**Hand-over after the visit to the regional limb-fitting service**

They fit above-knee legs in eleven clinics, keep them running for the patient's life, and pay for every repair. They want a four-bar linkage prosthetic knee for everyday walkers, about 2,000 a year.

**Use**
- Wearers up to 100 kg, ISO 10328 level P5. Static proof at the knee: 2,240 N passing 52 mm ahead and 50 mm outward, and 2,013 N passing 72 mm ahead and 35 mm outward.
- Safe to stand on when straight, with nothing to latch or release.
- 120° of flexion. People sit back hard on a folded leg: 150 N m must do no harm. They also kneel on it.
- The shin must come fully straight after a slow step, without a clack (about 2 J is left in the swing), and hang quietly in a chair.
- Fitters must tune how freely the shin swings, how firmly it straightens and where it comes to rest, with hand tools.
- 3 million steps; −10 to 60 °C; sweat, drizzle and dust. No showering.
- Yearly cleaning in the clinic, without a press.

**Fit**
- Four-screw receivers above and below take male pyramids: about 16.8 mm across the free end, 15° flanks, on a dome of 25 mm radius. They need 7° of tilt. The upper receiver's seat is 32 mm across.
- The lower receiver and shin tube are empty along their middle: 28 mm across, 40 mm deep below the pyramid's end.
- At most 120 mm between pyramid ends. Straight, it goes inside a cover of 65 × 65 mm.
- At most 850 g.

**Money**
They will pay €280, so it should cost us no more than €150 to make.

We have our own machining, grinding, sheet-metal, welding and assembly shops, and regular suppliers for castings, forgings, plastics, rubber, springs, heat treatment and plating.

**Design reasoning**

### What the loads ask for

The proof loads pass far from the knee, so bending governs. At the lower pyramid's waist, about 13 mm square with an 8 mm bore, 2,240 N × (52 + 50) mm over 335 mm³ gives about 680 MPa if the dome carries nothing. High-strength aluminium yields near 500 MPa. Titanium would hold and save weight, but €150 does not allow it. I take stainless steel 420, hardened to 34 HRC, which yields at about 850 MPa.

The other hard case is sitting back. Near 120° the upper rear pivot turns only 0.69° per degree of knee, so 150 N m becomes about 220 N m there.

### Standing safely without a latch

The lower pivots are 28 mm apart. The rear link is 35 mm long, the front bars 48 mm, and the upper pivots 23 mm apart. When straight, the link leans back 1.5° and the bars 11°. Their lines cross 162 mm above the lower axes and 17.8 mm behind the lower pyramid's axis. A load passing ahead of that point closes the knee onto its stop, and body weight along the pyramid does.

I could put both pairs of links outside. The middle would then need a cross-piece for the spring and stops to act on. One central rear link between two outside bars provides it directly. The bodies are 30 mm wide between the bars, which bring the knee to 58.6 mm.

### Four cast shapes

Both bodies, the bars and the link are investment cast. At 2,000 knees a year, milling forks, domes and hollow bars from solid would turn most of the steel into chips. Casting leaves only fitting faces, seats, bores and threads to machine. Pivot bores are ground after hardening. Pyramids and domes keep their blasted skin.

The upper pyramid stands 14.2 mm ahead of the lower. It ends 1 mm nearer its dome's centre, which lifts the dome clear of the bars for the tilting receiver.

### Front pivots that also set the swing

A hydraulic damper would break the price and add seals to repair. Friction at the front pivots does the work instead. Each 10 mm axle of hardened 420 is pressed into the far bar and turns in two flanged phosphor-bronze bushes. Their 1:50 cones press into the body until the flanges seat, and the bars then hold them in.

An M6 screw draws the near bar inward over three disc springs. At 146 N, two flanges at about 8 mm mean radius and friction of 0.13 give 0.3 N m per pivot. Without the discs, a few hundredths of a millimetre of wear would release the clamp. An M4 screw from the far end jams the setting; a moulded T wrench turns it.

When straight, the front pivots turn 2.45° and 3.45° per degree of knee, so friction costs 0.3 × 5.9 = 1.8 N m.

### Straightening the shin, then leaving it alone

The springs still need about 45 mm at full stroke, but the pyramid's end is only 35.5 mm below the axes. I therefore run them through the hollow pyramid into a brass tube, 11 mm across and 29 mm long, in the empty shin.

Two nested springs, 3.5 N/mm together, push a bronze plunger against the rear link's lever. They give 59 N on a 12.8 mm arm, or 0.75 N m. The link turns 3.6 times as fast as the knee here, so the knee feels 2.7 N m. An M9 × 1 screw sets 2.1 to 3.4 N m. Near 65° of flexion the link reverses, so the springs no longer push a seated wearer's shin forward.

### Quiet when straight, hard when folded

Steel on steel would clack. A TPU buffer on an M8 screw meets a TPU bumper on the link. I estimate 800 N/mm for the pair, so 2 J squeezes them 2.2 mm with 1,800 N. At toe-off proof, 2,013 N × 90 mm is 181 N m about the crossing point. The upper rear pivot turns 4.64 times as fast, and the stop's arm is 18.5 mm, which gives 2,100 N and 2.6 mm. Turning the screw sets the resting angle. Outward, its head seats on the fork's floor after one turn. Inward, the end of its thread meets a 2 mm pin across the upper body, also after one turn.

TPU could not hold the folded knee. There a cast tooth in the upper fork lands on a shoulder of the link, 9.6 to 14.1 mm from the pin. 220 N m puts 18.5 kN on 38 mm², or about 490 MPa. The side outlines overlap no further, so the arm cannot grow.

A PA6 cap, injection moulded, covers the front. Its chin bears on a steel heel, so kneeling hardly loads the cap's screw.

### Rear pivots and bought parts

Hardened 10 mm pins grip the link and turn in bought composite bushes with PTFE linings, which need no grease. Their flanges guide the link with 0.2 mm of play. Disc springs, friction, lock and cap screws, the stop screw's pin and the locking pellet are also bought. The knee has no cables or hoses.

### Building and servicing it

Bushes go in first, and each cone-bush pair is reamed in line. The plunger, link and lower pin follow. The upper body goes on with its stop already fitted and pinned, then the upper pin. The far bar enters with both axles; the near bar, discs, rings and screws close the pivots. The tube, springs and preload screw go in from below, and the cap last.

For yearly cleaning, the near bar comes off with hand tools and the front pivots get fresh grease. Bumper and buffer have pegs that pull out. Worn bushes and rear pins still need a press, so they are overhaul work.

### Check against the brief

- **120° flexion:** to be tested on the first castings, with the socket pad in place. The hard stop is drawn at 121°, and that spare degree is only about 0.14 mm at its cast faces.
- **Height, 120 mm:** met, 108 mm. The tube adds 29 mm inside the 40 mm allowed.
- **Cover, 65 × 65 mm:** met, 58.6 wide and 59 deep.
- **Mass, 850 g:** not shown yet. My estimate is about 770 g, with the wrench. That leaves only about 80 g for error, so the first castings have to be weighed.
- **Receivers and 7° tilt:** only just met above, as drawn: at 7° the edge of the 32 mm upper seat stays 17.1 mm above the dome's centre, and the body's cheeks reach 16.9 mm. Castings scatter that much, so the cheeks' tops must be lowered or milled. The shorter upper pyramid is 16.3 mm across its end. Below, the brass tube's end swings to 13 mm from the shin's middle, inside the 14 mm that is free.
- **Standing without a latch:** met as set, for any load passing ahead of the crossing point. One turn inward of the stop screw brings that point forward, to about 10 mm behind the lower pyramid's axis, so the fitting instructions have the fitter check stability after each change. The pin ends the screw's travel after that one turn: a third would put the point ahead of the axis.
- **P5 proof:** to be tested. The tapped lower pyramid has small spots near yield under the receiver's screws; what the screws' clamping adds there has to be worked out.
- **ISO 10328 maximum-flexion load:** missed by the stop alone. 1,750 N at about 0.3 m is 525 N m; the socket must meet the shin first. Each knee needs a firm pad on the socket that lands after 120° but before the tooth; its height and strength have to be worked out, and whether it can take the load within that one degree.
- **150 N m sitting back:** to be tested. The upper dome's thin front lip and the upper cone bushes have less margin than I would like, so the lip's thickness and the bushes' length need another calculation before release.
- **Kneeling:** to be tested.
- **Straightening:** to be tested. As delivered, the springs win by 2.7 to 1.8 N m before guide losses. Highest friction takes 2.8 N m, so it needs a deep spring setting and help from the swing. The fitting instructions have the wearer walk slowly after each change, and the friction eased until the shin comes fully straight.
- **Quiet stop:** to be tested; the TPU stiffness is an estimate.
- **Quiet sitting:** met beyond about 65°.
- **Three adjustments:** met, with 4 and 5 mm keys and the wrench. The spring screw faces down into the shin, so the knee first comes out of its lower receiver.
- **3 million steps:** to be tested. The inner spring has almost no fatigue margin at its deepest setting, so its wire and coils must change or the screw's travel be shortened. Fatigue at the lower pyramid's waist is still to be calculated.
- **Temperature, sweat and dust:** to be tested. The linkage is open, and blackened screws and springs would rust. Screws and pressure rings are therefore stainless, with greased threads so that the screws don't seize in the body and axles. The springs are zinc-flake coated, and the coating's wear has to be tested.
- **Yearly cleaning without a press:** met for the front pivots. The rear pins are pressed in; if trials show that cleaning their pivots in place isn't enough, the pins must be made removable by hand.
- **€150:** not costed; castings, bought parts and our own machining must be priced first. Casting, 420 instead of titanium, friction instead of hydraulics, and bought bushes serve it.

The model that follows doesn't have the socket pad, and I won't release the knee without it.

design.py (build123d, millimetres) builds the pieces and their assembly, and ends with product, the parts list, where each made piece names the folder of its shop programs. Its other words: bodies: what moves as one, the first standing still; joins: how the copies of a body hold; joints: a tree, each at 0 in the pose drawn; after: joints that move first; flexible: thin and springy; stops: copies that meet at the end of a range; loops: pins that close a linkage; followers: pushed along until they touch; springs: their two ends; order: each copy with the way it comes from, and how far; show: about six seconds of the product at work; stands: false if it is held, hung or bolted down; mounted: what a wall, door or bench holds; comes_out: pulls right out; beside: lies by the product; bends: pressed aside as the other moves; part_of: the larger machine; carries: the load of its use; yearly: how many are made in a year; spec: the ratings, loads, sizes and flows of such a product; tolerances: datums, sizes and fits that matter, by piece. Part 1 of 2:

FILE: design.py
"""Four-bar prosthetic knee in cast stainless steel: 120 degrees of flexion, for users to 100 kg.

x points forward, y across the knee, z up. Side outlines are drawn on Plane.XZ.
"""

import math

from build123d import *


ON_BASE = (Align.CENTER, Align.CENTER, Align.MIN)


def polar(length, angle, start=(0, 0)):
    return Vector(start) + Vector(length, 0).rotate(Axis.Z, angle)


def heading(way):
    return math.degrees(math.atan2(way.Y, way.X))


def apex(first, second, to_first, to_second):
    """The corner of a triangle, on the left of the way from first to second."""
    base = (second - first).length
    opening = math.degrees(math.acos((base**2 + to_first**2 - to_second**2) / (2 * base * to_first)))
    return polar(to_first, heading(second - first) + opening, first)


def tan(angle):
    return math.tan(math.radians(angle))


# ISO metric threads
M4_PITCH, M6_PITCH, M8_PITCH = 0.7, 1, 1.25
M4_CORE, M6_CORE, M8_CORE = 3.3, 5, 6.8
M9_FINE, M10_FINE = 1, 0.5

# Linkage: pivots A and B in the lower body, C and D in the upper body
LOWER_SPAN = 28  # A to B
BAR_SPAN = 48  # B to C
UPPER_SPAN = 23  # C to D
LINK_SPAN = 35  # D to A
LINK_LEAN = 1.5  # backward, with the knee straight
SPRING_OFFSET = 13.5  # lower pyramid ahead of A
FLEXION = 120
A = Vector(-SPRING_OFFSET, 0)
B = A + Vector(LOWER_SPAN, 0)
D = polar(LINK_SPAN, 90 + LINK_LEAN, A)
C = apex(D, B, UPPER_SPAN, BAR_SPAN)
BAR_LEAN = heading(C - B) - 90


def swing(flexion):
    """Forward turn of the rear link and of the front bars at a knee angle."""
    upper = (C - D).rotate(Axis.Z, flexion)
    d = apex(A, B - upper, LINK_SPAN, BAR_SPAN)
    return heading(D - A) - heading(d - A), heading(C - B) - heading(d + upper - B)


# Male pyramid and dome of the modular prosthetic adapter system, for a four-screw receiver
PYRAMID_FLATS = 16.8
PYRAMID_FLANK = 15
PYRAMID_CORNERS = 19
PYRAMID_END = 32.5  # from the centre of the dome
DOME_R = 25
LOWER_RIM, UPPER_RIM = 38.6, 37  # across the domes
LOWER_RIM_R, UPPER_RIM_R = 2.5, 2  # their blends
HEIGHT = 108  # pyramid end to pyramid end
LOWER_END = -35.5  # from the lower axes
UPPER_AHEAD = 14.2  # upper pyramid ahead of the lower one
UPPER_PYRAMID_END = 31.5  # the same flanks and dome, ended shorter: the dome stands clear of the bars, so that a receiver tilts 7 degrees
LOWER_ROOT_R, UPPER_ROOT_R = 2.2, 1.5  # where the pyramids leave their domes

# Flanged composite bush of the rear pivots, as sold; only its plain end shows
FLANGED_BORE = 10  # shaft diameter
FLANGED_OD = 12  # housing bore
FLANGED_L = 9  # length in all, flange included
FLANGED_FLANGE = 18  # flange diameter
FLANGED_WALL = 1.0  # wall and flange thickness
FLANGED_CH = 0.6  # length of the 20 degree lead-in outside

# Both bodies
BODY_W = 30
WEB_W = 21
FORK_W = 14
EAR_R = 9.8
EAR_BOSS_R = 7.6
FRONT_BOSS_R = 12
EDGE_R = 0.9  # cast edges
WEB_EDGE_R = 1.1
BLEND_R = 0.7
BUSH_SEAT_D = FLANGED_OD
LEAD_IN = 0.3
FLANGE_CHAMFER = FLANGED_WALL  # in the forks, for the bend of the rear bushes' flanges
CONE_TAPER = 1 / 50  # on the diameter, as on a taper pin: no load drives it out
CONE_DEPTH = 11
CONE_MOUTH_D = 13
CONE_SMALL_D = CONE_MOUTH_D - CONE_DEPTH * CONE_TAPER

# Lower body, about the pyramid's axis at the level of A and B
NECK_L = 29.5
NECK_R = 6  # its upright corners, at the front
DOME_TOP = -16.3
SADDLE = 3.8
RIB_H = 3.6
FORK_FLOOR = -10.5
FORK_FRONT = -1.5
FORK_CORNER_R = 3.1
WAIST_R = 9  # the front boss between the cheeks, clear of the bumper
LEVER_SLOT_W = 7
LEVER_SLOT_FLOOR = -8.5
PLUNGER_BORE = 10
PLUNGER_FLOOR = -23
SPRING_BORE = 8  # through the pyramid's neck, the brass tube and the plunger
HOUSING_THREAD = 10
HOUSING_TAP_DEPTH, HOUSING_CORE_DEPTH = 5.3, 6.1  # both end short of the pyramid's waist, which carries the leg

# Upper body, about D. The nose, its screws and the cap lie along NOSE_ANGLE
NOSE_ANGLE = 26
UPPER_C = C - D
UPPER_DOME = Vector(UPPER_AHEAD, LOWER_END + HEIGHT - UPPER_PYRAMID_END) - D
UPPER_BOSS_R = 11.7
BACK_LEAN = 19  # of the web, whose back points at D
JAW = 1.6  # the upper ears are drawn out downward
EAR_DROP = 1.1
JAW_R = 4
SHOULDER = 22.3  # top of the web
CHEEK_TOP = 22.9  # under the sweep of a tilted receiver
CHIN = 3  # lower corner of the side plate, along the nose
LIP = Vector(UPPER_DOME.X + UPPER_RIM / 2, 20.8)  # underside of the dome, at the front
LIP_SLOPE = 8
UPPER_FLOOR = 10.5  # floor of the fork
NOSE_W = 12.8
NOSE_END = 26
STOP_LINE = -18.5  # axis of the stop screw, below D
STOP_THREAD = 8
HEEL = (8, 29, -19.2)  # under the nose, it takes a kneeler's weight from the cap: width, front end, underside
CAP_SCREW_LINE = -10.5
POST_W = 9
POST_END = 41.5
CAP_THREAD = 4
CAP_TAP_DEPTH = 8
CAP_DRILL_DEPTH = 11

# Front bar
BAR_W = 21
BAR_T = 11.7
BAR_BEVEL = (3.4, 2.6)  # across, deep
BAR_BOSS_T = 13.5
BAR_POCKET = (16.4, 9.2, 10.2)  # in the inner face: width, depth, and radius that it leaves round each eye
BAR_BOSS_FLAT = 9.2  # radius of the flat round each recess
RECESS_D = 14
RECESS_DEPTH = 7
AXLE_BORE = 10

# Rear link, about A with z toward D
LINK_W = 11.8
LINK_BACK = 9.5
LINK_FOOT_R, LINK_HUB_R = 8.5, 9  # round A, clear of the plunger, and round D
LINK_NECK_R = 7  # under the upper hub
LINK_EDGE_R = 0.5
LINK_FRONT = 6.7  # at the top of the lever
LINK_FRONT_LEAN = 7
LINK_BORE = 9.97  # ground under, to grip the pins
LEVER_TIP = Vector(13, 7)
LEVER_R = 3
LEVER_W = 6
LEVER_TOP = LEVER_TIP.Y + LEVER_R
LEVER_RELIEF = 12  # its underside rises toward the link, so that only the tip bears on the plunger, also with the stop set back and squeezed

# Flexion stop: a tooth on the floor of the upper fork lands flat on a shoulder in the back of the rear link. Both faces point at D, so the
# whole force turns the link, and they lie as far out as the side outlines overlap: 9.6 to 14.1 mm from D, 38 mm2.
FLEXION_SPARE = 1  # beyond the rated flexion, for the scatter of the cast faces
TOOTH_W = 8.4
TOOTH_GAP = 0.4  # over the link's hub
TOOTH_RAKE = 9  # of its underside
NOTCH_W = 9.2
NOTCH_R = LINK_HUB_R + 0.05
SHOULDER_ANGLE = 90 - BACK_LEAN - LINK_LEAN + FLEXION + FLEXION_SPARE + swing(FLEXION + FLEXION_SPARE)[0]  # seen from the rear link

# Extension stop: a buffer on the screw in the nose meets a bumper on the rear link, and no steel meets. Both are polyurethane of 95 Shore A,
# together 10 mm high on 100 mm2, about 800 N/mm: a swing of 2 J squeezes them by 2.2 mm with 1,800 N, which is 1.3 degrees at the knee,
# toe-off by 1.6 mm, and the proof load by 2.6 mm
STOP_FACE = 1.5  # where the buffer meets the bumper, along the nose
STOP_HEAD = (12, 2.5)
STOP_AT = UPPER_FLOOR - M8_PITCH - STOP_HEAD[1]  # one turn back, the head seats on the floor of the fork
BUFFER_H = STOP_AT - STOP_FACE
BUFFER_EDGE_R = 0.5
STOP_L = 19
STOP_CHAMFER = 0.8  # of the thread
STOP_KEY = 4
STOP_SOCKET_DEPTH = 4
STOP_PILOT_DEPTH = 5.5
STOP_PIN = (2, 12)  # across, long
STOP_PIN_BORE = 1.99  # reamed under, to grip the pin
STOP_PIN_AT = (UPPER_FLOOR + 2.3, STOP_LINE + 3.7)  # along the nose, and its line, beside the screw's neck
STOP_RELIEF = (5.2, STOP_PIN_AT[0] + STOP_PIN[0] / 2 + M8_PITCH - STOP_AT - STOP_HEAD[1])  # one turn in, the thread's end meets the pin
PELLET = (3.1, 2.65)  # nylon; the nose's thread bites into it and keeps it in
PELLET_HOLE_D = 3
PELLET_AT = (1, 10.9)  # its floor from the screw's axis, its axis from the head's face
STOP_SLOPE = NOSE_ANGLE - LINK_LEAN  # of the screw, seen from the rear link
STRUCK = Vector(0, LINK_SPAN) + Vector(STOP_FACE, STOP_LINE).rotate(Axis.Z, STOP_SLOPE)
POCKET = (8, 5.5)  # across, and its floor under the bumper's face
POCKET_PLAY = 0.1
PEG_HOLE = (3, 5)  # in the link and in the screw: across, deep
PEG = (PEG_HOLE[0] + 0.3, PEG_HOLE[1] - 0.5)  # it holds bumper and buffer, which are pulled out to renew them
BUMPER_W = 11.4
BUMPER_KNEE = 14.2
BUMPER_PARTING = 2.5  # under its face

# Knee cap
CAP_CENTRE = Vector(26.2, 3)  # of its main arc, from D
CAP_R = 23
CAP_BROW_R = 55
CAP_CHIN = Vector(24.8, -10.8)  # centre of its lowest arc, on which the wearer kneels
CAP_CHIN_R = 12
CAP_TAIL_SLOPE = 32
CAP_EDGE_R = 11
CAP_WALL = 2.4
CAP_GAP = 0.3
CAP_CORNER_R = 2
CAP_LAND = HEEL[2] - 0.1  # a flat inside the chin, which bears on the heel
CAP_TIP = -3  # end of the tail, along the nose
CAP_SLOT_END = 9.5
CAP_SEAT_T = 2
CAP_RECESS_D = 7.6
CAP_HOLE_D = 4.5
KEY_HOLE_D = 5.5
DRAFT = 1

# Front pivots, from the middle of the knee outward. Each axle is pressed into the far bar, and turns in two flanged cone bushes. These are
# pressed into the body up to their flanges, and the bars keep them there; the room between them is packed with grease, renewed yearly.
# The friction screw draws the near bar in over three disc springs, and the bars squeeze the greased flanges:
# 146 N and 0.3 N m a pivot as delivered, 7% more for 10 degrees of the screw, and 0.48 N m at the most, which takes 1.7 J out of a step.
# The screw has a locking patch
CONE_L = 10
CONE_GRIP = 0.04  # on the diameter, with the flange home: 70 MPa
CONE_LARGE_D = CONE_MOUTH_D + CONE_GRIP
CONE_BORE = 10  # the grip closes it, so the two bushes of a pivot are reamed again, in line, after pressing
CONE_FLANGE = (21.4, 0.8)  # across, thick
BAR_Y = BODY_W / 2 + CONE_FLANGE[1]
EYE_L = BAR_BOSS_T - RECESS_DEPTH
RECESS_Y = BAR_Y + EYE_L
AXLE_D = 9.98
AXLE_SEAT_D = 10.03  # pressed into the far bar
RAMP = 0.6  # leads from a journal up to a press seat
AXLE_SHORT = 0.5  # of the near recess, so that the bar follows the flanges' wear
AXLE_L = 2 * RECESS_Y - AXLE_SHORT
AXLE_HEAD = (13.5, 1.2)
AXLE_RELIEF = (9.5, 0.9)
AXLE_M6_DEPTH = 16
AXLE_M4_DEPTH = 10
DISC = (6.2, 12.5, 0.5, 0.85)  # DIN 2093 B: bore, outside, thickness, free height
DISC_FITTED = 0.74
DISCS = 3  # in series
RING_D = 13.8
RING_H = 3.3
RING_FLOOR = 0.7
RING_POCKET_D = 10.4
RING_BORE = 6.4
RING_Y = RECESS_Y + DISCS * DISC_FITTED
FRICTION_SCREW = (6, 16, 10, 4, 5)  # DIN 6912: thread, length, head across and high, key
FRICTION_TRAVEL = 0.25  # tighter than as set, to the most that the extension springs overcome
FRICTION_Y = RING_Y + RING_FLOOR
LOCK_SCREW = (4, 35, 7, 2.8)  # ISO 4017: thread, length, flats, head height; its head stays over 2 mm off the axle
LOCK_Y = FRICTION_SCREW[1] + LOCK_SCREW[1] - FRICTION_Y

# Rear pivots: pins pressed into the rear link turn in flanged bushes in the ears, and the link runs between the flanges
PIN_D = 9.96  # the journals pass the link's bore without touching
PIN_SEAT_D = 10  # it passes the first bush and grips the link
PIN_SEAT_L = LINK_W - 2 * RAMP
PIN_CHAMFER = 0.7
PIN_CENTRE_D = 1

# Extension assist: two nested springs of 3.5 N/mm in all press a plunger up on the rear link's lever. With the knee straight that is
# 59 N and 2.7 N m as delivered, against 1.8 N m of friction; the screw sets 2.1 to 3.4 N m, against 2.8 N m of friction at the most.
# They are the stronger up to about 40 degrees; near 65 degrees the link turns back, and they let the wearer sit
HOUSING_D = 11
HOUSING_L = 29
SPIGOT_L = 4.5  # screwed into the pyramid up to the tube's shoulder, with 3 N m and thread locker
SPIGOT_RELIEF = (9.3, 1.1)
SPIGOT_CHAMFERS = (0.35, 0.2)  # thread, bore
PRELOAD_SCREW = (SPRING_BORE + M9_FINE, 6, 4)  # thread, length, key; the springs pass through its tapped hole
PRELOAD_SOCKET = (3, 4)  # depths of the socket and of its pilot
PRELOAD_CHAMFER = 0.6
PRELOAD_DEPTH = 4  # as set
PRELOAD_MOST = 8  # deepest setting
PRELOAD_TAP_DEPTH = 16
PLUNGER_D = 9.9
PLUNGER_L = 15
PLUNGER_CROWN = 1.5
OUTER_SPRING = (7.7, 1.2, 27, 73)  # across, wire, active coils, free length; wound right-handed and shot-peened
INNER_SPRING = (5, 0.7, 50, 80)  # wound left-handed, so that the coils don't catch; its wire is too fine to peen
LEVEL = HOUSING_L - LOWER_END  # lower axes above the floor
PLUNGER_TOP = LEVEL + LEVER_TIP.rotate(Axis.Z, LINK_LEAN).Y - LEVER_R
SPRING_FOOT = PRELOAD_DEPTH + PRELOAD_SCREW[1]
SPRING_L = PLUNGER_TOP - PLUNGER_CROWN - SPRING_FOOT

WRENCH_D = 10.4  # at the mouth
WRENCH_L = 24
WRENCH_SHOULDER = 20.8
WRENCH_CROWN = (3.3, 0.5)  # radius and rise of its domed end
WRENCH_SPAN = 32
WING_FOOT = 16.5
WING_H = 5.8
WING_T = 3
WRENCH_FLATS = 7.2
WRENCH_SOCKET_DEPTH = 6
WRENCH_CORE = (6.4, 21.5)
WRENCH_AT = 29
WRENCH_LEAN = 41

CAP_SCREW = (4, 8, 7, 4, 3)  # ISO 4762: thread, length, head across and high, key


def side_edges(part, width):
    """The outlines of both side faces."""
    return [edge for edge in part.edges() if all(abs(abs((edge @ t).Y) - width / 2) < 1e-4 for t in (0, 0.5, 1))]


def nearest(shapes, point):
    return shapes.sort_by_distance(Vector(point))[0]


def plate(outline, width, edge):
    """A side outline, spread evenly about the middle of the knee, with cast edges."""
    with BuildPart() as slab:
        extrude(outline, amount=width / 2, both=True)
        fillet(side_edges(slab, width), edge)
    return slab.part


def pyramid_and_dome(back, tip, rim, root_r):
    """About the dome's centre, pointing up; back and tip are the heights of the dome's flat side and of the pyramid's end."""
    with BuildPart() as end:
        for height in (tip, DOME_R - 4):
            with BuildSketch(Plane.XY.offset(height)):
                flats = PYRAMID_FLATS - 2 * (PYRAMID_END - height) * tan(PYRAMID_FLANK)
                RectangleRounded(flats, flats, 1.5)
        loft(ruled=True)
        Cylinder(PYRAMID_CORNERS / 2, 2 * HEIGHT, rotation=(0, 0, 10), mode=Mode.INTERSECT)
        fillet(end.edges().group_by(Axis.Z)[-1], 1)
        with BuildSketch(Plane.XZ):
            Circle(DOME_R)
            with Locations((0, back)):
                Rectangle(rim / 2, DOME_R, align=(Align.MIN, Align.MIN), mode=Mode.INTERSECT)
        revolve(axis=Axis.Z)
        fillet([e for e in end.edges() if all(abs((e @ t).length - DOME_R) < 0.01 and (e @ t).Z > 0.9 * DOME_R for t in (0, 0.5, 1))], root_r)
    return end.part


def pivot_bores(rear, front):
    """The seats of two flanged bushes and of two cone bushes, as cutters."""
    face, flank, seat, mouth = BODY_W / 2, FORK_W / 2, BUSH_SEAT_D / 2, CONE_MOUTH_D / 2
    with BuildPart() as bores:
        for centre, wall in (
            (rear, [(seat + FLANGE_CHAMFER, flank), (seat, flank + FLANGE_CHAMFER), (seat, face - LEAD_IN), (seat + LEAD_IN, face)]),
            (front, [(CONE_SMALL_D / 2, face - CONE_DEPTH), (mouth - LEAD_IN * CONE_TAPER / 2, face - LEAD_IN), (mouth + LEAD_IN, face)]),
        ):
            with BuildSketch(Plane.XY.offset(centre.Y)):
                half = [*wall, (wall[-1][0], face + 1), (0, face + 1)]
                Polygon(*[(centre.X + r, y) for r, y in half], *[(centre.X + r, -y) for r, y in half[::-1]], align=None)
            revolve(axis=Axis((centre.X, 0, centre.Y), (0, 1, 0)))
    return bores.part


def lower_form():
    """The outside of the lower body."""
    with BuildSketch(Plane.XZ) as web:
        with Locations(A):
            Circle(EAR_R)
        with Locations((0, DOME_TOP - 2)):
            Rectangle(NECK_L, -DOME_TOP + 2, align=(Align.CENTER, Align.MIN))
        Rectangle(LOWER_SPAN, 2 * SADDLE)
        fillet(nearest(web.vertices(), (A.X + EAR_R, SADDLE)), 3)
        fillet(nearest(web.vertices(), (-NECK_L / 2, -EAR_R)), 2.5)
    with BuildSketch(Plane.XZ) as bosses:
        with Locations(A):
            Circle(EAR_BOSS_R)
        with Locations(B):
            Circle(FRONT_BOSS_R)
        Rectangle(LOWER_SPAN, RIB_H)
        fillet(bosses.vertices().filter_by(lambda v: abs(abs(v.Y) - RIB_H / 2) < 0.01), 2.5)
    with BuildPart() as neck:
        add(plate(web.sketch, WEB_W, WEB_EDGE_R))
        with BuildSketch():
            with Locations((NECK_L / 2, 0)):
                RectangleRounded(2 * NECK_L, WEB_W, NECK_R, align=(Align.MAX, Align.CENTER))
        extrude(amount=LOWER_SPAN, both=True, mode=Mode.INTERSECT)
    centre = LOWER_END + PYRAMID_END
    with BuildPart() as form:
        with Locations(Location((0, 0, centre), (180, 0, 0))):
            add(pyramid_and_dome(centre - DOME_TOP, PYRAMID_END, LOWER_RIM, LOWER_ROOT_R))
        rims = form.edges().filter_by(GeomType.CIRCLE).group_by(Axis.Z)
        fillet(rims[-2], LOWER_RIM_R)
        fillet(form.edges().group_by(Axis.Z)[-1], EDGE_R)
        add(neck.part)
        fillet(form.edges(Select.NEW), BLEND_R)
        add(plate(bosses.sketch, BODY_W, EDGE_R))
        fillet(form.edges(Select.NEW), BLEND_R)
    return form.part


def lower_fork(stock=0):
    """The room for the rear link, its bumper and its lever; stock stays on the faces that are milled."""
    with BuildPart() as slot:
        with BuildSketch(Plane.XY.offset(LEVER_SLOT_FLOOR)):
            RectangleRounded(2 * (B.X - WAIST_R - BLEND_R), LEVER_SLOT_W, EDGE_R)
        extrude(amount=1 - LEVER_SLOT_FLOOR)
        fillet(slot.edges().group_by(Axis.Z)[0], BLEND_R)
    with BuildPart() as room:
        with BuildSketch(Plane.XZ) as sweep:
            with Locations((FORK_FRONT - FORK_CORNER_R, 0)):
                Rectangle(2 * LOWER_SPAN, LOWER_SPAN, align=Align.MIN)
            with Locations(B):
                Circle(WAIST_R, mode=Mode.SUBTRACT)
                Rectangle(2 * LOWER_SPAN, WAIST_R, align=Align.MIN, mode=Mode.SUBTRACT)
            fillet(nearest(sweep.vertices(), (B.X - WAIST_R, 0)), EDGE_R)
        extrude(amount=FORK_W / 2, both=True)
        fillet([edge for edge in side_edges(room, FORK_W) if edge.center().Z <= WAIST_R + 0.1], BLEND_R)
        add(slot.part)
        with BuildSketch(Plane.XY.offset(FORK_FLOOR + stock)):
            with Locations((FORK_FRONT - stock, 0)):
                RectangleRounded(LOWER_SPAN, FORK_W - 2 * stock, FORK_CORNER_R - stock, align=(Align.MAX, Align.CENTER))
        extrude(amount=LOWER_SPAN - FORK_FLOOR - stock)
    return room.part


def make_lower_body():
    with BuildPart() as body:
        add(lower_form())
        add(lower_fork(), mode=Mode.SUBTRACT)
        add(pivot_bores(A, B), mode=Mode.SUBTRACT)
        with Locations((0, 0, PLUNGER_FLOOR)):
            Cylinder(PLUNGER_BORE / 2, WAIST_R - PLUNGER_FLOOR, align=ON_BASE, mode=Mode.SUBTRACT)
        with Locations(Plane.XY.offset(PLUNGER_FLOOR)):
            CounterSinkHole(SPRING_BORE / 2, SPRING_BORE / 2 + LEAD_IN, PLUNGER_FLOOR - LOWER_END, counter_sink_angle=90)
        with Locations(Plane.YX.offset(-LOWER_END)):
            Hole(HOUSING_THREAD / 2, HOUSING_TAP_DEPTH)
            Hole((HOUSING_THREAD - M10_FINE) / 2, HOUSING_CORE_DEPTH)
    return body.part


def on_nose(along, above):
    """A point of the upper body's side outline, given along the nose and square to it."""
    return Vector(along, above).rotate(Axis.Z, NOSE_ANGLE)


def nose_plane(along, line):
    """Square to one of the nose's screws; z points forward and x across the knee."""
    at, way = on_nose(along, line), on_nose(1, 0)
    return Plane((at.X, 0, at.Y), x_dir=(0, 1, 0), z_dir=(way.X, 0, way.Y))


def cap_seat():
    """Where the cap bears on its post; it leans by the cap's draft."""
    return Plane(nose_plane(POST_END, CAP_SCREW_LINE).location * Rot(DRAFT, 0, 0))


def stop_pin_seat():
    """The middle of the stop pin; z points across the knee."""
    return nose_plane(*STOP_PIN_AT).location * Rot(0, 90, 0)


def cap_room(gap, corner_r=EDGE_R):
    """The side outline of all that lies ahead of and under the upper body."""
    reach, radius = HEIGHT / 2, UPPER_BOSS_R + gap
    under = polar(radius, NOSE_ANGLE - 90, UPPER_C)
    ahead = polar(radius, 0, UPPER_C)
    corner = Vector(ahead.X, LIP.Y - gap + (LIP.X - ahead.X) * tan(LIP_SLOPE))
    front, back = polar(reach, -LIP_SLOPE, corner), polar(-reach, NOSE_ANGLE, under)
    with BuildSketch() as room:
        with BuildLine():
            RadiusArc(under, ahead, -radius)
            Polyline(ahead, corner, front, polar(2 * reach, NOSE_ANGLE - 90, front), polar(reach, NOSE_ANGLE - 90, back), back, under)
        make_face()
        fillet(nearest(room.vertices(), corner), corner_r)
    return room.sketch


def upper_form():
    """The outside of the upper body."""
    margin = EAR_R - EAR_BOSS_R
    chin = on_nose(-CHIN, UPPER_C.rotate(Axis.Z, -NOSE_ANGLE).Y - UPPER_BOSS_R)
    back = polar(UPPER_BOSS_R, 180 - BACK_LEAN, UPPER_C)
    with BuildSketch(Plane.XZ) as cheek:
        with BuildLine():
            under = polar(UPPER_BOSS_R, NOSE_ANGLE - 90, UPPER_C)
            ear = polar(EAR_BOSS_R, heading(chin) - math.degrees(math.acos(EAR_BOSS_R / chin.length)))
            Polyline(back, polar(-back.Y, 90 - BACK_LEAN, back), ear, chin, under, UPPER_C, close=True)
        make_face()
        Circle(EAR_BOSS_R)
        with Locations(UPPER_C):
            Circle(UPPER_BOSS_R)
            Rectangle(UPPER_BOSS_R, UPPER_BOSS_R, align=Align.MIN)
        with Locations((0, CHEEK_TOP)):
            Rectangle(HEIGHT, HEIGHT, align=(Align.CENTER, Align.MIN), mode=Mode.SUBTRACT)
        fillet(cheek.vertices().group_by(Axis.Y)[-1].sort_by(Axis.X)[0], UPPER_BOSS_R / 2)
        fillet(nearest(cheek.vertices(), (EAR_BOSS_R / 2, EAR_BOSS_R)), 3.5 + margin)
        fillet(nearest(cheek.vertices(), chin), 3)
    with BuildSketch(Plane.XZ) as web:
        top = Vector(SHOULDER * tan(BACK_LEAN), SHOULDER)
        Polygon(top, (0, 0), UPPER_C, (UPPER_C.X, SHOULDER), align=None)
        with Locations((0, -EAR_DROP)):
            SlotCenterToCenter(JAW, 2 * EAR_R, rotation=90)
        add(cap_room(-BLEND_R / 2, EDGE_R + BLEND_R / 2), mode=Mode.SUBTRACT)
        fillet(nearest(web.vertices(), (0, EAR_R)), 4)
        fillet(nearest(web.vertices(), top), 3.5)
        fillet(web.vertices().sort_by(Axis.Y)[0], JAW_R)
    with BuildSketch(Plane.XZ) as heel:
        root, toe = on_nose(UPPER_FLOOR - 2, STOP_LINE), Vector(HEEL[1], HEEL[2])
        Polygon(root, (root.X, toe.Y), toe, on_nose(toe.rotate(Axis.Z, -NOSE_ANGLE).X, STOP_LINE), align=None)
        fillet(nearest(heel.vertices(), toe), 1.5)
    with BuildPart() as head:
        with Locations((UPPER_DOME.X, 0, UPPER_DOME.Y)):
            add(pyramid_and_dome(LIP.Y - UPPER_DOME.Y, UPPER_PYRAMID_END, UPPER_RIM, UPPER_ROOT_R))
        Box(HEIGHT, BODY_W, HEIGHT, mode=Mode.INTERSECT)
        arcs = head.edges().filter_by(GeomType.CIRCLE).filter_by(lambda e: UPPER_RIM / 2 - 0.01 < e.radius < DOME_R - 0.01)
        fillet([arc for arc in arcs if arc.center().Z > LIP.Y + 0.01], UPPER_RIM_R)
        extrude(Plane.XZ * cap_room(0), amount=BODY_W, both=True, mode=Mode.SUBTRACT)
    with BuildPart() as form:
        add(plate(cheek.sketch, BODY_W, EDGE_R))
        add(plate(web.sketch, WEB_W, WEB_EDGE_R))
        fillet([e for e in form.edges(Select.NEW) if e.center().Z < SHOULDER - 2], BLEND_R)
        with BuildSketch(nose_plane(UPPER_FLOOR - 2, STOP_LINE)):
            Circle(NOSE_W / 2)
            Rectangle(NOSE_W, -STOP_LINE, align=(Align.CENTER, Align.MIN))
        extrude(amount=NOSE_END - UPPER_FLOOR + 2)
        fillet(form.edges(Select.NEW), BLEND_R)
        add(plate(heel.sketch, HEEL[0], EDGE_R))
        with BuildSketch(cap_seat()):
            Circle(POST_W / 2)
        extrude(amount=UPPER_FLOOR - POST_END)
        add(head.part)
    return form.part


def upper_fork(stock=0):
    """The room for the rear link, less the tooth of the flexion stop; stock stays on the flanks, which are milled."""
    with BuildPart() as room:
        with BuildSketch(nose_plane(UPPER_FLOOR, 0)):
            Rectangle(FORK_W - 2 * stock, HEIGHT)
        extrude(amount=-LINK_SPAN)
        with BuildSketch(Plane.XZ):
            tip = polar((NOTCH_R + TOOTH_GAP) / math.cos(math.radians(TOOTH_RAKE)), 90 - BACK_LEAN)
            Polygon(tip, polar(UPPER_FLOOR, -BACK_LEAN - TOOTH_RAKE, tip), polar(UPPER_FLOOR, 90 - BACK_LEAN, tip), align=None)
        extrude(amount=TOOTH_W / 2, both=True, mode=Mode.SUBTRACT)
    return room.part


def make_upper_body():
    with BuildPart() as body:
        add(upper_form())
        add(upper_fork(), mode=Mode.SUBTRACT)
        add(pivot_bores(Vector(0, 0), UPPER_C), mode=Mode.SUBTRACT)
        with Locations(nose_plane(UPPER_FLOOR, STOP_LINE)):
            Cylinder(STOP_THREAD / 2, NOSE_END - UPPER_FLOOR, align=ON_BASE, mode=Mode.SUBTRACT)
        with Locations(stop_pin_seat()):
            Cylinder(STOP_PIN_BORE / 2, BODY_W, mode=Mode.SUBTRACT)
        with Locations(nose_plane(POST_END, CAP_SCREW_LINE)):
            Hole(CAP_THREAD / 2, CAP_TAP_DEPTH)
            Hole(M4_CORE / 2, CAP_DRILL_DEPTH)
    return body.part


def make_front_bar():
    """Lies on its inner face."""
    ends = [(side * BAR_SPAN / 2, 0) for side in (-1, 1)]
    radius = BAR_W / 2
    with BuildPart() as bar:
        with BuildSketch(Plane.YZ):
            shoulder = BAR_T - BAR_BEVEL[1]
            Polygon((-radius, 0), (radius, 0), (radius, shoulder), (radius - BAR_BEVEL[0], BAR_T), (BAR_BEVEL[0] - radius, BAR_T), (-radius, shoulder), align=None)
            fillet(vertices().filter_by(lambda v: v.Y > 0), EDGE_R)
        extrude(amount=BAR_SPAN / 2, both=True)
        for x, _ in ends:
            with BuildSketch(Plane.XZ):
                with BuildLine():
                    rim, crown = (x + radius, BAR_T - BAR_BEVEL[1] - 1), (x + BAR_BOSS_FLAT, BAR_BOSS_T)
                    Polyline(crown, (x, BAR_BOSS_T), (x, 0), (x + radius, 0), rim)
                    TangentArc(rim, crown, tangent=(0, 1))
                make_face()
            revolve(axis=Axis((x, 0, 0), (0, 0, 1)))
        fillet([e for e in bar.edges() if abs(e.center().X) < BAR_SPAN / 2 and abs(e.center().Z - BAR_T) < 0.01 and e.geom_type != GeomType.LINE], BLEND_R)
        width, depth, land = BAR_POCKET
        with BuildSketch():
            Rectangle(BAR_SPAN, width)
            with Locations(*ends):
                Circle(land, mode=Mode.SUBTRACT)
            fillet(vertices(), 2.5)
        extrude(amount=depth, taper=3, mode=Mode.SUBTRACT)
        fillet(bar.edges().filter_by_position(Axis.Z, depth - 0.01, depth + 0.01), 1.5)
        with Locations(Plane.XY.offset(BAR_BOSS_T)), Locations(*ends):
            CounterBoreHole(AXLE_BORE / 2, RECESS_D / 2, RECESS_DEPTH)
        chamfer([e for e in bar.edges().filter_by(GeomType.CIRCLE) if abs(e.radius - AXLE_BORE / 2) < 0.01], LEAD_IN)
    return bar.part


def link_front(height):
    """The rear link's sloping front face."""
    return LINK_FRONT - (height - LEVER_TOP) * tan(LINK_FRONT_LEAN)


def bumper_plane(depth):
    """Square to the stop screw, so far under the bumper's face, in the rear link's coordinates; z points to the screw."""
    at, way = polar(-depth, STOP_SLOPE, STRUCK), polar(1, STOP_SLOPE)
    return Plane((at.X, 0, at.Y), x_dir=(0, 1, 0), z_dir=(way.X, 0, way.Y))


def link_form():
    """The outside of the rear link."""
    with BuildPart() as link:
        with BuildSketch(Plane.XZ) as outline:
            Polygon((-LINK_BACK, 0), (2 * LINK_FOOT_R - LINK_BACK, 0), (LINK_FRONT, LEVER_TOP), (link_front(LINK_SPAN), LINK_SPAN), (-LINK_BACK, LINK_SPAN), align=None)
            with Locations((LINK_FOOT_R - LINK_BACK, 0)):
                Circle(LINK_FOOT_R)
            with Locations((-LINK_BACK, LINK_SPAN)):
                SlotOverall(LINK_BACK + LINK_HUB_R, 2 * LINK_HUB_R, align=(Align.MIN, Align.CENTER))
            fillet(outline.vertices().filter_by(lambda v: v.X > 0 and LINK_SPAN / 2 < v.Y < LINK_SPAN - 1), LINK_NECK_R)
        extrude(amount=LINK_W / 2, both=True)
        fillet(side_edges(link, LINK_W), LINK_EDGE_R)
        with BuildSketch(Plane.XZ):
            under = polar(LEVER_R, -90 - LEVER_RELIEF, LEVER_TIP)
            Polygon((0, LEVER_TOP), polar(-LEVER_TIP.X, -LEVER_RELIEF, under), under, (LEVER_TIP.X, LEVER_TOP), align=None)
            with Locations(LEVER_TIP):
                Circle(LEVER_R)
        extrude(amount=LEVER_W / 2, both=True)
    return link.part


def link_notch():
    """The way of the tooth round the link's upper hub, down to the shoulder that stops it."""
    with BuildPart() as notch:
        with BuildSketch(Plane.XZ.shift_origin((0, 0, LINK_SPAN))) as sweep:
            foot = polar(LINK_SPAN, SHOULDER_ANGLE)
            Polygon((0, 0), (0, LINK_SPAN / 2), (foot.X, LINK_SPAN / 2), foot, align=None)
            Circle(NOTCH_R, mode=Mode.SUBTRACT)
            fillet(nearest(sweep.vertices(), polar(NOTCH_R, SHOULDER_ANGLE)), LINK_EDGE_R)
        extrude(amount=NOTCH_W / 2, both=True)
    return notch.part


def make_rear_link():
    with BuildPart() as link:
        add(link_form())
        add(link_notch(), mode=Mode.SUBTRACT)
        with Locations(*[Plane((0, side * LINK_W / 2, z), z_dir=(0, side, 0)) for z in (0, LINK_SPAN) for side in (-1, 1)]):
            CounterSinkHole(LINK_BORE / 2, LINK_BORE / 2 + LEAD_IN, LINK_W, counter_sink_angle=90)
        with Locations(bumper_plane(POCKET[1])):
            Cylinder(POCKET[0] / 2, POCKET[1], align=ON_BASE, mode=Mode.SUBTRACT)
            CounterSinkHole(PEG_HOLE[0] / 2, PEG_HOLE[0] / 2 + LEAD_IN, PEG_HOLE[1], counter_sink_angle=90)
    return link.part


def peg():
    """Hangs from z = 0."""
    with BuildPart() as stem:
        with Locations((0, 0, -PEG[1])):
            Cylinder(PEG[0] / 2, PEG[1], align=ON_BASE)
        chamfer(stem.edges().group_by(Axis.Z)[0], LEAD_IN)
    return stem.part


def make_bumper():
    """In the rear link's coordinates: a drop of polyurethane that stands on the lever, with a plug in the pocket and a peg under it."""
    knee, brow = (Vector(STRUCK.X - (z - STRUCK.Y) * tan(STOP_SLOPE), z) for z in (BUMPER_KNEE, LINK_SPAN - LINK_HUB_R))
    foot, radius, plug = LEVER_TOP + 0.1, (POCKET[0] - POCKET_PLAY) / 2, POCKET[1] - BUMPER_PARTING / 2
    with BuildPart() as bumper:
        with BuildSketch(Plane.XZ) as drop:
            Polygon((link_front(foot), foot), (knee.X - 0.6, foot + 0.2), knee, brow, (link_front(brow.Y), brow.Y), align=None)
            fillet(nearest(drop.vertices(), (knee.X, foot)), 2.8)
            fillet(nearest(drop.vertices(), knee), 3)
        extrude(amount=LINK_W, both=True)
        with BuildSketch(bumper_plane(BUMPER_PARTING)):
            with Locations((0, -BUMPER_W / 2)):
                SlotCenterToCenter(BUMPER_W, BUMPER_W, rotation=90)
        extrude(amount=2 * POCKET[1], both=True, taper=DRAFT, mode=Mode.INTERSECT)
        with Locations(bumper_plane(POCKET[1])):
            Cone(radius - plug * tan(DRAFT), radius, plug, align=ON_BASE)
            add(peg())
    return bumper.part


def make_stop_buffer():
    """Bears on the stop screw's head at z = 0."""
    with BuildPart() as buffer:
        Cone(STOP_HEAD[0] / 2, STOP_HEAD[0] / 2 - BUFFER_H * tan(DRAFT), BUFFER_H, align=ON_BASE)
        fillet(buffer.edges().group_by(Axis.Z)[-1], BUFFER_EDGE_R)
        add(peg())
    return buffer.part


def cap_form(wall=0):
    """The knee cap as a solid; with a wall, the room inside it."""
    with BuildPart() as form:
        with BuildSketch(Plane.XZ):
            with BuildLine():
                front = polar(CAP_R - wall, 0, CAP_CENTRE)
                brow = JernArc(front, (0, 1), CAP_BROW_R - wall, 25)
                run = CAP_CHIN - CAP_CENTRE
                slope = math.degrees(math.acos((CAP_R - CAP_CHIN_R) / run.length)) + heading(run) + 90
                belly = JernArc(front, (0, -1), CAP_R - wall, slope - 90)
                keel = Line(belly @ 1, polar(CAP_CHIN_R - wall, slope - 90, CAP_CHIN))
                chin = JernArc(keel @ 1, keel % 1, CAP_CHIN_R - wall, -slope - CAP_TAIL_SLOPE)
                tail = Line(chin @ 1, chin @ 1 + chin % 1 * (CAP_R + CAP_CHIN_R / 2))
                Polyline(tail @ 1, tail @ 1 + polar(CAP_R, 90 - CAP_TAIL_SLOPE), brow @ 1 + polar(CAP_R, 190), brow @ 1)
            make_face()
        extrude(amount=BODY_W, both=True)
        with BuildSketch(nose_plane(0, 0)):
            half, lean = BODY_W / 2 - wall, HEIGHT / 2 * tan(DRAFT)
            Polygon((lean - half, -HEIGHT / 2), (half - lean, -HEIGHT / 2), (half + lean, HEIGHT / 2), (-half - lean, HEIGHT / 2), align=None)
        extrude(amount=HEIGHT, both=True, mode=Mode.INTERSECT)
        on_side = [e for e in form.edges() if abs(e.center().Y) > 1]
        rim = [nearest(ShapeList(on_side), ((line @ 0.5).X, side * half, (line @ 0.5).Y)) for line in (brow, belly, keel, chin, tail) for side in (-1, 1)]
        fillet(rim, CAP_EDGE_R - wall)
        if wall:
            split(bisect_by=Plane.XY.offset(CAP_LAND + wall - CAP_WALL))
    return form.part


def cap_room_inside():
    """What the core forms: the hollow, less the seat of the screw."""
    with BuildPart() as room:
        add(cap_form(CAP_WALL))
        with BuildSketch(cap_seat()):
            radius, drop = CAP_RECESS_D / 2 + CAP_SEAT_T, -STOP_LINE
            Circle(radius)
            Polygon((radius, 0), (-radius, 0), (-radius - drop * tan(DRAFT), -drop), (radius + drop * tan(DRAFT), -drop), align=None)
        extrude(amount=CAP_R, mode=Mode.SUBTRACT)
    return room.part


def cap_slot():
    """Lets the rear link and the stop screw's head through the tail."""
    with BuildPart() as slot:
        for line, grow in ((STOP_LINE + CAP_R / 2, -1), (STOP_LINE - CAP_R / 2, 1)):
            with BuildSketch(Plane(nose_plane(CAP_SLOT_END - CAP_R, line).origin, x_dir=(0, 1, 0), z_dir=nose_plane(0, 0).y_dir)):
                spread = grow * CAP_R * tan(DRAFT)
                RectangleRounded(FORK_W + 0.4 + spread, 2 * CAP_R + spread, 4 + spread / 2)
        loft(ruled=True)
        with BuildSketch(Plane.XZ):
            Polygon(on_nose(CAP_TIP, 0), on_nose(-CAP_R, 0), on_nose(-CAP_R, -CAP_R), on_nose(CAP_TIP + CAP_R * tan(3 * DRAFT), -CAP_R), align=None)
        extrude(amount=BODY_W, both=True)
    return slot.part


def cap_holes():
    """What the side core forms: a recess with holes for the cap screw and for the key to the stop screw"""
    with BuildPart() as holes:
        with BuildSketch(nose_plane(POST_END + CAP_SEAT_T, (CAP_SCREW_LINE + STOP_LINE) / 2)):
            SlotCenterToCenter(CAP_SCREW_LINE - STOP_LINE, CAP_RECESS_D, rotation=90)
        extrude(amount=BODY_W, taper=-DRAFT)
        for along, line, d in ((POST_END - 1, CAP_SCREW_LINE, CAP_HOLE_D), (POST_END - 6, STOP_LINE, KEY_HOLE_D)):
            with Locations(nose_plane(along, line)):
                Cone(d / 2, d / 2 + BODY_W * tan(DRAFT), BODY_W, align=ON_BASE)
    return holes.part


def make_knee_cap():
    """In the upper body's coordinates."""
    with BuildPart() as cap:
        add(cap_form())
        add(cap_room_inside(), mode=Mode.SUBTRACT)
        extrude(Plane.XZ * cap_room(CAP_GAP, CAP_CORNER_R), amount=BODY_W, both=True, mode=Mode.INTERSECT)
        add(cap_slot(), mode=Mode.SUBTRACT)
        add(cap_holes(), mode=Mode.SUBTRACT)
    return cap.part


def make_front_axle():
    """The head bears on z = 0; the friction screw enters at the top, the lock screw at the head."""
    with BuildPart() as axle:
        Cylinder(AXLE_D / 2, AXLE_L, align=ON_BASE)
        chamfer(axle.edges().group_by(Axis.Z)[-1], LEAD_IN)
        Cylinder(AXLE_SEAT_D / 2, EYE_L - RAMP, align=ON_BASE)
        with Locations((0, 0, EYE_L - RAMP)):
            Cone(AXLE_SEAT_D / 2, AXLE_D / 2, RAMP, align=ON_BASE)
        with Locations((0, 0, -AXLE_HEAD[1])):
            Cylinder(AXLE_HEAD[0] / 2, AXLE_HEAD[1], align=ON_BASE)
        chamfer(axle.edges().group_by(Axis.Z)[0], LEAD_IN)
        with BuildSketch():
            Circle(AXLE_HEAD[0] / 2)
            Circle(AXLE_RELIEF[0] / 2, mode=Mode.SUBTRACT)
        extrude(amount=AXLE_RELIEF[1], mode=Mode.SUBTRACT)
        with Locations((0, 0, AXLE_L)):
            Hole(FRICTION_SCREW[0] / 2, AXLE_M6_DEPTH)
            Hole(M6_CORE / 2, AXLE_L + AXLE_HEAD[1] - AXLE_M4_DEPTH)
            Hole(LOCK_SCREW[0] / 2)
    return axle.part


def make_cone_bush():
    """The flange bears on z = 0, and the cone points up."""
    with BuildPart() as bush:
        Cone(CONE_LARGE_D / 2, (CONE_LARGE_D - CONE_L * CONE_TAPER) / 2, CONE_L, align=ON_BASE)
        chamfer(bush.edges().group_by(Axis.Z)[-1], LEAD_IN)
        with Locations((0, 0, -CONE_FLANGE[1])):
            Cylinder(CONE_FLANGE[0] / 2, CONE_FLANGE[1], align=ON_BASE)
        Hole(CONE_BORE / 2)
        chamfer(bush.edges().filter_by(GeomType.CIRCLE).group_by(SortBy.RADIUS)[0], LEAD_IN)
    return bush.part


def make_pressure_ring():
    with BuildPart() as ring:
        Cylinder(RING_D / 2, RING_H, align=ON_BASE)
        chamfer(ring.edges().filter_by(GeomType.CIRCLE), LEAD_IN)
        with Locations((0, 0, RING_H)):
            CounterBoreHole(RING_BORE / 2, RING_POCKET_D / 2, RING_H - RING_FLOOR)
    return ring.part


def make_rear_pin():
    with BuildPart() as pin:
        Cylinder(PIN_D / 2, BODY_W)
        chamfer(pin.edges().filter_by(GeomType.CIRCLE), PIN_CHAMFER)
        Cylinder(PIN_SEAT_D / 2, PIN_SEAT_L)
        with Locations(*[Plane((0, 0, side * PIN_SEAT_L / 2), z_dir=(0, 0, side)) for side in (-1, 1)]):
            Cone(PIN_SEAT_D / 2, PIN_D / 2, RAMP, align=ON_BASE)
        with Locations(*[Plane((0, 0, side * BODY_W / 2), z_dir=(0, 0, -side)) for side in (-1, 1)]):
            Cone(PIN_CENTRE_D / 2, 0, PIN_CENTRE_D / 2, align=ON_BASE, mode=Mode.SUBTRACT)
    return pin.part


def pellet_seat():
    """The floor of the stop screw's cross hole."""
    return Plane((PELLET_AT[0], 0, PELLET_AT[1]), z_dir=(1, 0, 0))


def key_socket(key, depth, pilot_depth):
    """A broached hexagon with its pilot hole, as a cutter that hangs from z = 0."""
    with BuildPart() as socket:
        with BuildSketch():
            RegularPolygon(key / 2, 6, major_radius=False)
        extrude(amount=-depth)
        with Locations((0, 0, -pilot_depth)):
            Cylinder(key / 2 + 0.05, pilot_depth, align=ON_BASE)
    return socket.part


def make_stop_screw():
    """The head's face is z = 0; the key goes into the far end."""
    with BuildPart() as screw:
        Cylinder(STOP_THREAD / 2, STOP_L, align=ON_BASE)
        chamfer(screw.edges().group_by(Axis.Z)[-1], STOP_CHAMFER)
        Cylinder(STOP_HEAD[0] / 2, STOP_HEAD[1], align=ON_BASE)
        chamfer(screw.edges().group_by(Axis.Z)[0], LEAD_IN)
        with BuildSketch(Plane.XY.offset(STOP_HEAD[1])):
            Circle(STOP_HEAD[0] / 2)
            Circle(STOP_RELIEF[0] / 2, mode=Mode.SUBTRACT)
        extrude(amount=STOP_RELIEF[1], mode=Mode.SUBTRACT)
        with Locations((0, 0, STOP_L)):
            add(key_socket(STOP_KEY, STOP_SOCKET_DEPTH, STOP_PILOT_DEPTH), mode=Mode.SUBTRACT)
        with Locations(Plane.YX):
            CounterSinkHole(PEG_HOLE[0] / 2, PEG_HOLE[0] / 2 + LEAD_IN, PEG_HOLE[1], counter_sink_angle=90)
        with Locations(pellet_seat()):
            Cylinder(PELLET_HOLE_D / 2, STOP_THREAD / 2, align=ON_BASE, mode=Mode.SUBTRACT)
    return screw.part


def make_stop_pin():
    with BuildPart() as pin:
        Cylinder(STOP_PIN[0] / 2, STOP_PIN[1])
        chamfer(pin.edges().filter_by(GeomType.CIRCLE), LEAD_IN)
    return pin.part


def make_locking_pellet():
    with BuildPart() as pellet:
        Cylinder(PELLET[0] / 2, PELLET[1], align=ON_BASE)
    return pellet.part


def make_spring_housing():
    with BuildPart() as tube:
        Cylinder(HOUSING_D / 2, HOUSING_L, align=ON_BASE)
        chamfer(tube.edges().group_by(Axis.Z)[0], LEAD_IN)
        Cylinder(HOUSING_THREAD / 2, HOUSING_L + SPIGOT_L, align=ON_BASE)
        chamfer(tube.edges().group_by(Axis.Z)[-1], SPIGOT_CHAMFERS[0])
        with BuildSketch(Plane.XY.offset(HOUSING_L)):
            Circle(HOUSING_D / 2)
            Circle(SPIGOT_RELIEF[0] / 2, mode=Mode.SUBTRACT)
        extrude(amount=SPIGOT_RELIEF[1], mode=Mode.SUBTRACT)
        Hole(SPRING_BORE / 2)
        chamfer(tube.edges().group_by(Axis.Z)[-1].sort_by(SortBy.RADIUS)[0], SPIGOT_CHAMFERS[1])
        Cylinder(PRELOAD_SCREW[0] / 2, PRELOAD_TAP_DEPTH, align=ON_BASE, mode=Mode.SUBTRACT)
    return tube.part


def make_plunger():
    """A cup over the top of the springs; its crown is z = 0."""
    with BuildPart() as cup:
        with Locations((0, 0, -PLUNGER_L)):
            Cylinder(PLUNGER_D / 2, PLUNGER_L, align=ON_BASE)
            chamfer(cup.edges().filter_by(GeomType.CIRCLE), LEAD_IN)
            Cylinder(SPRING_BORE / 2, PLUNGER_L - PLUNGER_CROWN, align=ON_BASE, mode=Mode.SUBTRACT)
        chamfer(cup.edges().group_by(Axis.Z)[0].sort_by(SortBy.RADIUS)[0], LEAD_IN)
    return cup.part


def make_preload_screw():
    """The socket end is z = 0; both springs stand on the flat of the other end."""
    thread, length, key = PRELOAD_SCREW
    with BuildPart() as screw:
        with Locations((0, 0, -length)):
            Cylinder(thread / 2, length, align=ON_BASE)
        chamfer(screw.edges().filter_by(GeomType.CIRCLE), PRELOAD_CHAMFER)
        add(key_socket(key, *PRELOAD_SOCKET), mode=Mode.SUBTRACT)
    return screw.part


def coil(outside, wire):
    with BuildPart() as spring:
        Cylinder(outside / 2, SPRING_L, align=ON_BASE)
        Hole(outside / 2 - wire)
    return spring.part


def make_extension_spring():
    return coil(*OUTER_SPRING[:2])


def make_inner_spring():
    return coil(*INNER_SPRING[:2])


def make_wrench():
    """The mouth is z = 0. Its hexagon socket fits the lock screws."""
    radius = WRENCH_D / 2 + WING_FOOT * tan(DRAFT)
    shoulder = (radius - (WRENCH_SHOULDER - WING_FOOT) * tan(DRAFT), WRENCH_SHOULDER)
    crown = (WRENCH_CROWN[0], WRENCH_L - WRENCH_CROWN[1])
    with BuildPart() as wrench:
        with BuildSketch(Plane.XY.offset(WING_FOOT)):
            RectangleRounded(WRENCH_SPAN, WING_T, WEB_EDGE_R)
        extrude(amount=WING_H, taper=DRAFT)
        fillet(wrench.edges().group_by(Axis.Z)[-1], BLEND_R)
        with BuildSketch(Plane.XZ):
            with BuildLine():
                Polyline((0, WRENCH_L), (0, 0), (WRENCH_D / 2, 0), (radius, WING_FOOT), shoulder)
                RadiusArc((0, WRENCH_L), crown, WRENCH_D)
                TangentArc(shoulder, crown, tangent=(-tan(DRAFT), 1))
            make_face()
        revolve(axis=Axis.Z)
        with BuildSketch():
            RegularPolygon(WRENCH_FLATS / 2, 6, major_radius=False)
        extrude(amount=WRENCH_SOCKET_DEPTH, taper=0.6 * DRAFT, mode=Mode.SUBTRACT)
        Cone(WRENCH_CORE[0] / 2, WRENCH_CORE[0] / 2 - WRENCH_CORE[1] * tan(DRAFT), WRENCH_CORE[1], align=ON_BASE, mode=Mode.SUBTRACT)
    return wrench.part


def socket_screw(thread, length, head, height, key):
    with BuildPart() as screw:
        with Locations((0, 0, -length)):
            Cylinder(thread / 2, length, align=ON_BASE)
        chamfer(screw.edges().group_by(Axis.Z)[0], thread / 10)
        Cylinder(head / 2, height, align=ON_BASE)
        fillet(screw.edges().group_by(Axis.Z)[-1], thread / 12)
        with BuildSketch(Plane.XY.offset(height)):
            RegularPolygon(key / 2, 6, major_radius=False)
        extrude(amount=-key / 2, mode=Mode.SUBTRACT)
        with Locations((0, 0, height)):
            CounterSinkHole(key / 4, 0.6 * key, key / 2, counter_sink_angle=120)  # the socket's mouth
    return screw.part


def make_friction_screw():
    with BuildPart() as screw:
        add(socket_screw(*FRICTION_SCREW))
        with Locations((0, 0, FRICTION_SCREW[3])):
            Hole(FRICTION_SCREW[0] / 4, FRICTION_SCREW[4])  # the key's pilot
    return screw.part


def make_cap_screw():
    return socket_screw(*CAP_SCREW)


def make_lock_screw():
    thread, length, flats, height = LOCK_SCREW
    with BuildPart() as screw:
        with BuildSketch():
            RegularPolygon(flats / 2, 6, major_radius=False)
        extrude(amount=height)
        with BuildSketch(Plane.XZ):
            Polygon((0, 0), (flats, 0), (flats, height - flats / 2 * tan(30)), (flats / 2, height), (0, height), align=None)
        revolve(axis=Axis.Z, mode=Mode.INTERSECT)
        with Locations((0, 0, -length)):
            Cylinder(thread / 2, length, align=ON_BASE)
        chamfer(screw.edges().group_by(Axis.Z)[0], thread / 10)
    return screw.part

def make_disc_spring():
    bore, outside, thickness, _ = DISC
    with BuildPart() as disc:
        with BuildSketch(Plane.XZ):
            Polygon((outside / 2, 0), (outside / 2, thickness), (bore / 2, DISC_FITTED), (bore / 2, DISC_FITTED - thickness), align=None)
        revolve(axis=Axis.Z)
    return disc.part


def make_flanged_bush():
    lead = FLANGED_CH * math.tan(math.radians(20))
    with BuildPart() as bush:
        with Locations((0, 0, FLANGED_WALL - FLANGED_L)):
            Cylinder(FLANGED_OD / 2, FLANGED_L, align=(Align.CENTER, Align.CENTER, Align.MIN))
        chamfer(bush.edges().filter_by(GeomType.CIRCLE).sort_by(Axis.Z)[0], FLANGED_CH, lead, reference=bush.faces().filter_by(GeomType.CYLINDER)[0])
        Cylinder(FLANGED_FLANGE / 2, FLANGED_WALL, align=(Align.CENTER, Align.CENTER, Align.MIN))
        Cylinder(FLANGED_BORE / 2, 3 * FLANGED_L, mode=Mode.SUBTRACT)
        fillet(bush.edges().filter_by(GeomType.CIRCLE).group_by(Axis.Z)[-1].sort_by(SortBy.RADIUS)[0], 0.9 * FLANGED_WALL)  # the bend
        with Locations((0, -FLANGED_FLANGE / 2, 0)):
            Box(0.1 + 0.008 * FLANGED_OD, FLANGED_FLANGE, 3 * FLANGED_L, mode=Mode.SUBTRACT)  # the joint
    return bush.part


def spot(pivot, y=0):
    """A point of the side view, in the product's frame."""
    return [pivot.X, y, pivot.Y + LEVEL]


def on_axis(pivot, y, way):
    """On a pivot, with the piece's z pointing to the near (-1) or the far (1) side."""
    return Location(spot(pivot, y), (-90 * way, 0, 0))


def nose_spot(along, line):
    return spot(D + on_nose(along, line))


SIDES = (-1, 1)
FRONT, REAR = (B, C), (A, D)
AT_LINK = Location(spot(A), (0, -LINK_LEAN, 0))
AT_HEAD = Pos(*spot(D))
AT_STOP = AT_HEAD * nose_plane(STOP_AT, STOP_LINE).location
AT_WRENCH = Location((WRENCH_AT, 0, polar(WRENCH_D / 2, WRENCH_LEAN).Y), (0, WRENCH_LEAN, 0))

if __name__ == "__main__":
    bar, axle, cone, pin, bush = make_front_bar(), make_front_axle(), make_cone_bush(), make_rear_pin(), make_flanged_bush()
    ring, disc, friction_screw, lock_screw = make_pressure_ring(), make_disc_spring(), make_friction_screw(), make_lock_screw()
    assembly = Compound(children=[
        Pos(0, 0, LEVEL) * make_lower_body(),  # Lower body-1
        AT_HEAD * make_upper_body(),  # Upper body-1
        AT_LINK * make_rear_link(),  # Rear link-1
        *[on_axis((B + C) / 2, side * BAR_Y, side) * Rot(0, 0, 90 - side * BAR_LEAN) * bar for side in SIDES],  # Front bar
        AT_HEAD * make_knee_cap(),  # Knee cap-1
        AT_HEAD * nose_plane(POST_END + CAP_SEAT_T, CAP_SCREW_LINE).location * make_cap_screw(),  # Cap screw with locking patch-1
        AT_STOP * make_stop_screw(),  # Stop screw with locking pellet-1
        AT_STOP * pellet_seat().location * make_locking_pellet(),  # Locking pellet-1
        AT_HEAD * stop_pin_seat() * make_stop_pin(),  # Stop pin-1
        AT_STOP * Rot(180, 0, 0) * make_stop_buffer(),  # Stop buffer-1
        AT_LINK * make_bumper(),  # Bumper-1
        *[on_axis(pivot, RECESS_Y, -1) * axle for pivot in FRONT],  # Front axle
        *[on_axis(pivot, side * BODY_W / 2, -side) * cone for pivot in FRONT for side in SIDES],  # Cone bush
        *[on_axis(pivot, -RECESS_Y - (n + n % 2) * DISC_FITTED, SIDES[n % 2]) * disc for pivot in FRONT for n in range(DISCS)],  # Disc spring
        *[on_axis(pivot, -RING_Y, -1) * ring for pivot in FRONT],  # Pressure ring
        *[on_axis(pivot, -FRICTION_Y, -1) * friction_screw for pivot in FRONT],  # Friction screw
        *[on_axis(pivot, LOCK_Y, 1) * lock_screw for pivot in FRONT],  # Lock screw
        *[on_axis(pivot, 0, 1) * pin for pivot in REAR],  # Rear pin
        *[on_axis(pivot, side * FORK_W / 2, -side) * Rot(0, 0, 90) * bush for pivot in REAR for side in SIDES],  # Rear bush
        Pos(0, 0, 0) * make_spring_housing(),  # Spring housing-1
        Pos(0, 0, PLUNGER_TOP) * make_plunger(),  # Plunger-1
        Pos(0, 0, SPRING_FOOT) * make_extension_spring(),  # Extension spring-1
        Pos(0, 0, SPRING_FOOT) * make_inner_spring(),  # Inner spring-1
        Location((0, 0, PRELOAD_DEPTH), (180, 0, 0)) * make_preload_screw(),  # Preload screw with locking patch-1
        AT_WRENCH * make_wrench(),  # Wrench-1
    ])


def copies(name, *numbers):
    return [f"{name}-{n}" for n in numbers]


def thread(male, d, pitch, start, end):
    return {"male": male, "d": d, "pitch": pitch, "from": list(start), "to": list(end)}


def knee_turn(flexion):
    """The turn at D, between rear link and upper body, at a knee angle."""
    return round(flexion + swing(flexion)[0], 1)


def span(angles):
    """From the least to the greatest angle, rounded outward."""
    return [round(min(angles) - 0.1, 1), round(max(angles) + 0.1, 1)]


def setting(name, on, moves, at, axis, pitch, back, ahead):
    """An adjusting screw; back and ahead are its travel from where it is set."""
    return {"name": name, "type": "screw", "on": on, "moves": moves, "at": at, "axis": axis, "pitch": pitch,
            "range": [round(-360 * back / pitch), round(360 * ahead / pitch)]}


def body_tolerances(rear, front, *more):
    """The far side face and the bush seats locate a body. Its cone seats are gauged with a taper plug."""
    seat, ear = [rear.X, BODY_W / 2 - 3, rear.Y], rear.X - EAR_BOSS_R + 1.1
    cone_d = CONE_MOUTH_D - CONE_DEPTH / 2 * CONE_TAPER
    return {"general": "ISO 2768-mK", "datums": [[ear, BODY_W / 2, rear.Y], seat], "features": [
        *[{"at": [rear.X, side * seat[1], rear.Y], "d": BUSH_SEAT_D, "size": "H7", "ra": 1.6} for side in SIDES],
        *[{"at": [front.X, side * (BODY_W - CONE_DEPTH) / 2, front.Y], "d": cone_d, "size": "JS6", "position": 0.05, "ra": 0.8} for side in SIDES],
        {"at": [ear, -BODY_W / 2, rear.Y], "place": 0.04},
        *[{"at": [rear.X - FLANGED_FLANGE / 2 + 1, side * FORK_W / 2, rear.Y], "place": 0.04} for side in SIDES],
        *more]}


def in_fork(side):
    """A flanged bush's way, from its seat into the fork and out at the back."""
    return {"path": [[0, -side * (FLANGED_L - FLANGED_WALL / 2), 0], [-25, 0, 0]]}


CAST = {"material": "stainless steel 420", "finish": "#b9b5aa matt stainless steel"}
NEAR, FAR, UP, DOWN = [0, -1, 0], [0, 1, 0], [0, 0, 1], [0, 0, -1]
FORWARD = list(nose_plane(0, 0).z_dir)
BACKWARD = [-v for v in FORWARD]
LINK_SWING, BAR_SWING = zip(*[swing(angle) for angle in range(FLEXION + 1)])
FRONT_ENDS = (("lower", B), ("upper", C))
LOWER_DISCS, UPPER_DISCS = (copies("Disc spring", *range(first, first + DISCS)) for first in (1, 1 + DISCS))
SPRINGS = ("Extension spring-1", "Inner spring-1")
STOP, PRELOAD, CAP_FIXING = "Stop screw with locking pellet-1", "Preload screw with locking patch-1", "Cap screw with locking patch-1"

product = {
    "name": "Four-bar prosthetic knee joint",
    "yearly": 2000,
    "part_of": "above-knee prosthesis",
    "stands": False,
    "mounted": ["Lower body-1"],  # by its pyramid, in the shin's receiver
    "beside": ["Wrench-1"],
    "pieces": {
        "Lower body": {"folder": "lower_body", **CAST,
                       "threads": [thread(False, HOUSING_THREAD, M10_FINE, (0, 0, LOWER_END), (0, 0, LOWER_END + HOUSING_TAP_DEPTH))]},
        "Upper body": {"folder": "upper_body", **CAST,
                       "threads": [thread(False, STOP_THREAD, M8_PITCH, nose_plane(UPPER_FLOOR, STOP_LINE).origin, nose_plane(NOSE_END, STOP_LINE).origin)]},
        "Front bar": {"folder": "front_bar", **CAST},
        "Rear link": {"folder": "rear_link", **CAST},
        "Knee cap": {"folder": "knee_cap", "material": "PA6", "finish": "#e2e4e0 plastic"},
        "Wrench": {"folder": "wrench", "material": "PA6-GF30", "finish": "#efe6d0 plastic"},
        "Bumper": {"folder": "bumper", "material": "TPU", "finish": "#a8945a plastic"},
        "Stop buffer": {"folder": "stop_buffer", "material": "TPU", "finish": "#3c3a38 plastic"},
        "Front axle": {"folder": "front_axle", "material": "stainless steel 420", "finish": "stainless steel"},
        "Rear pin": {"folder": "rear_pin", "material": "stainless steel 420", "finish": "polished stainless steel"},
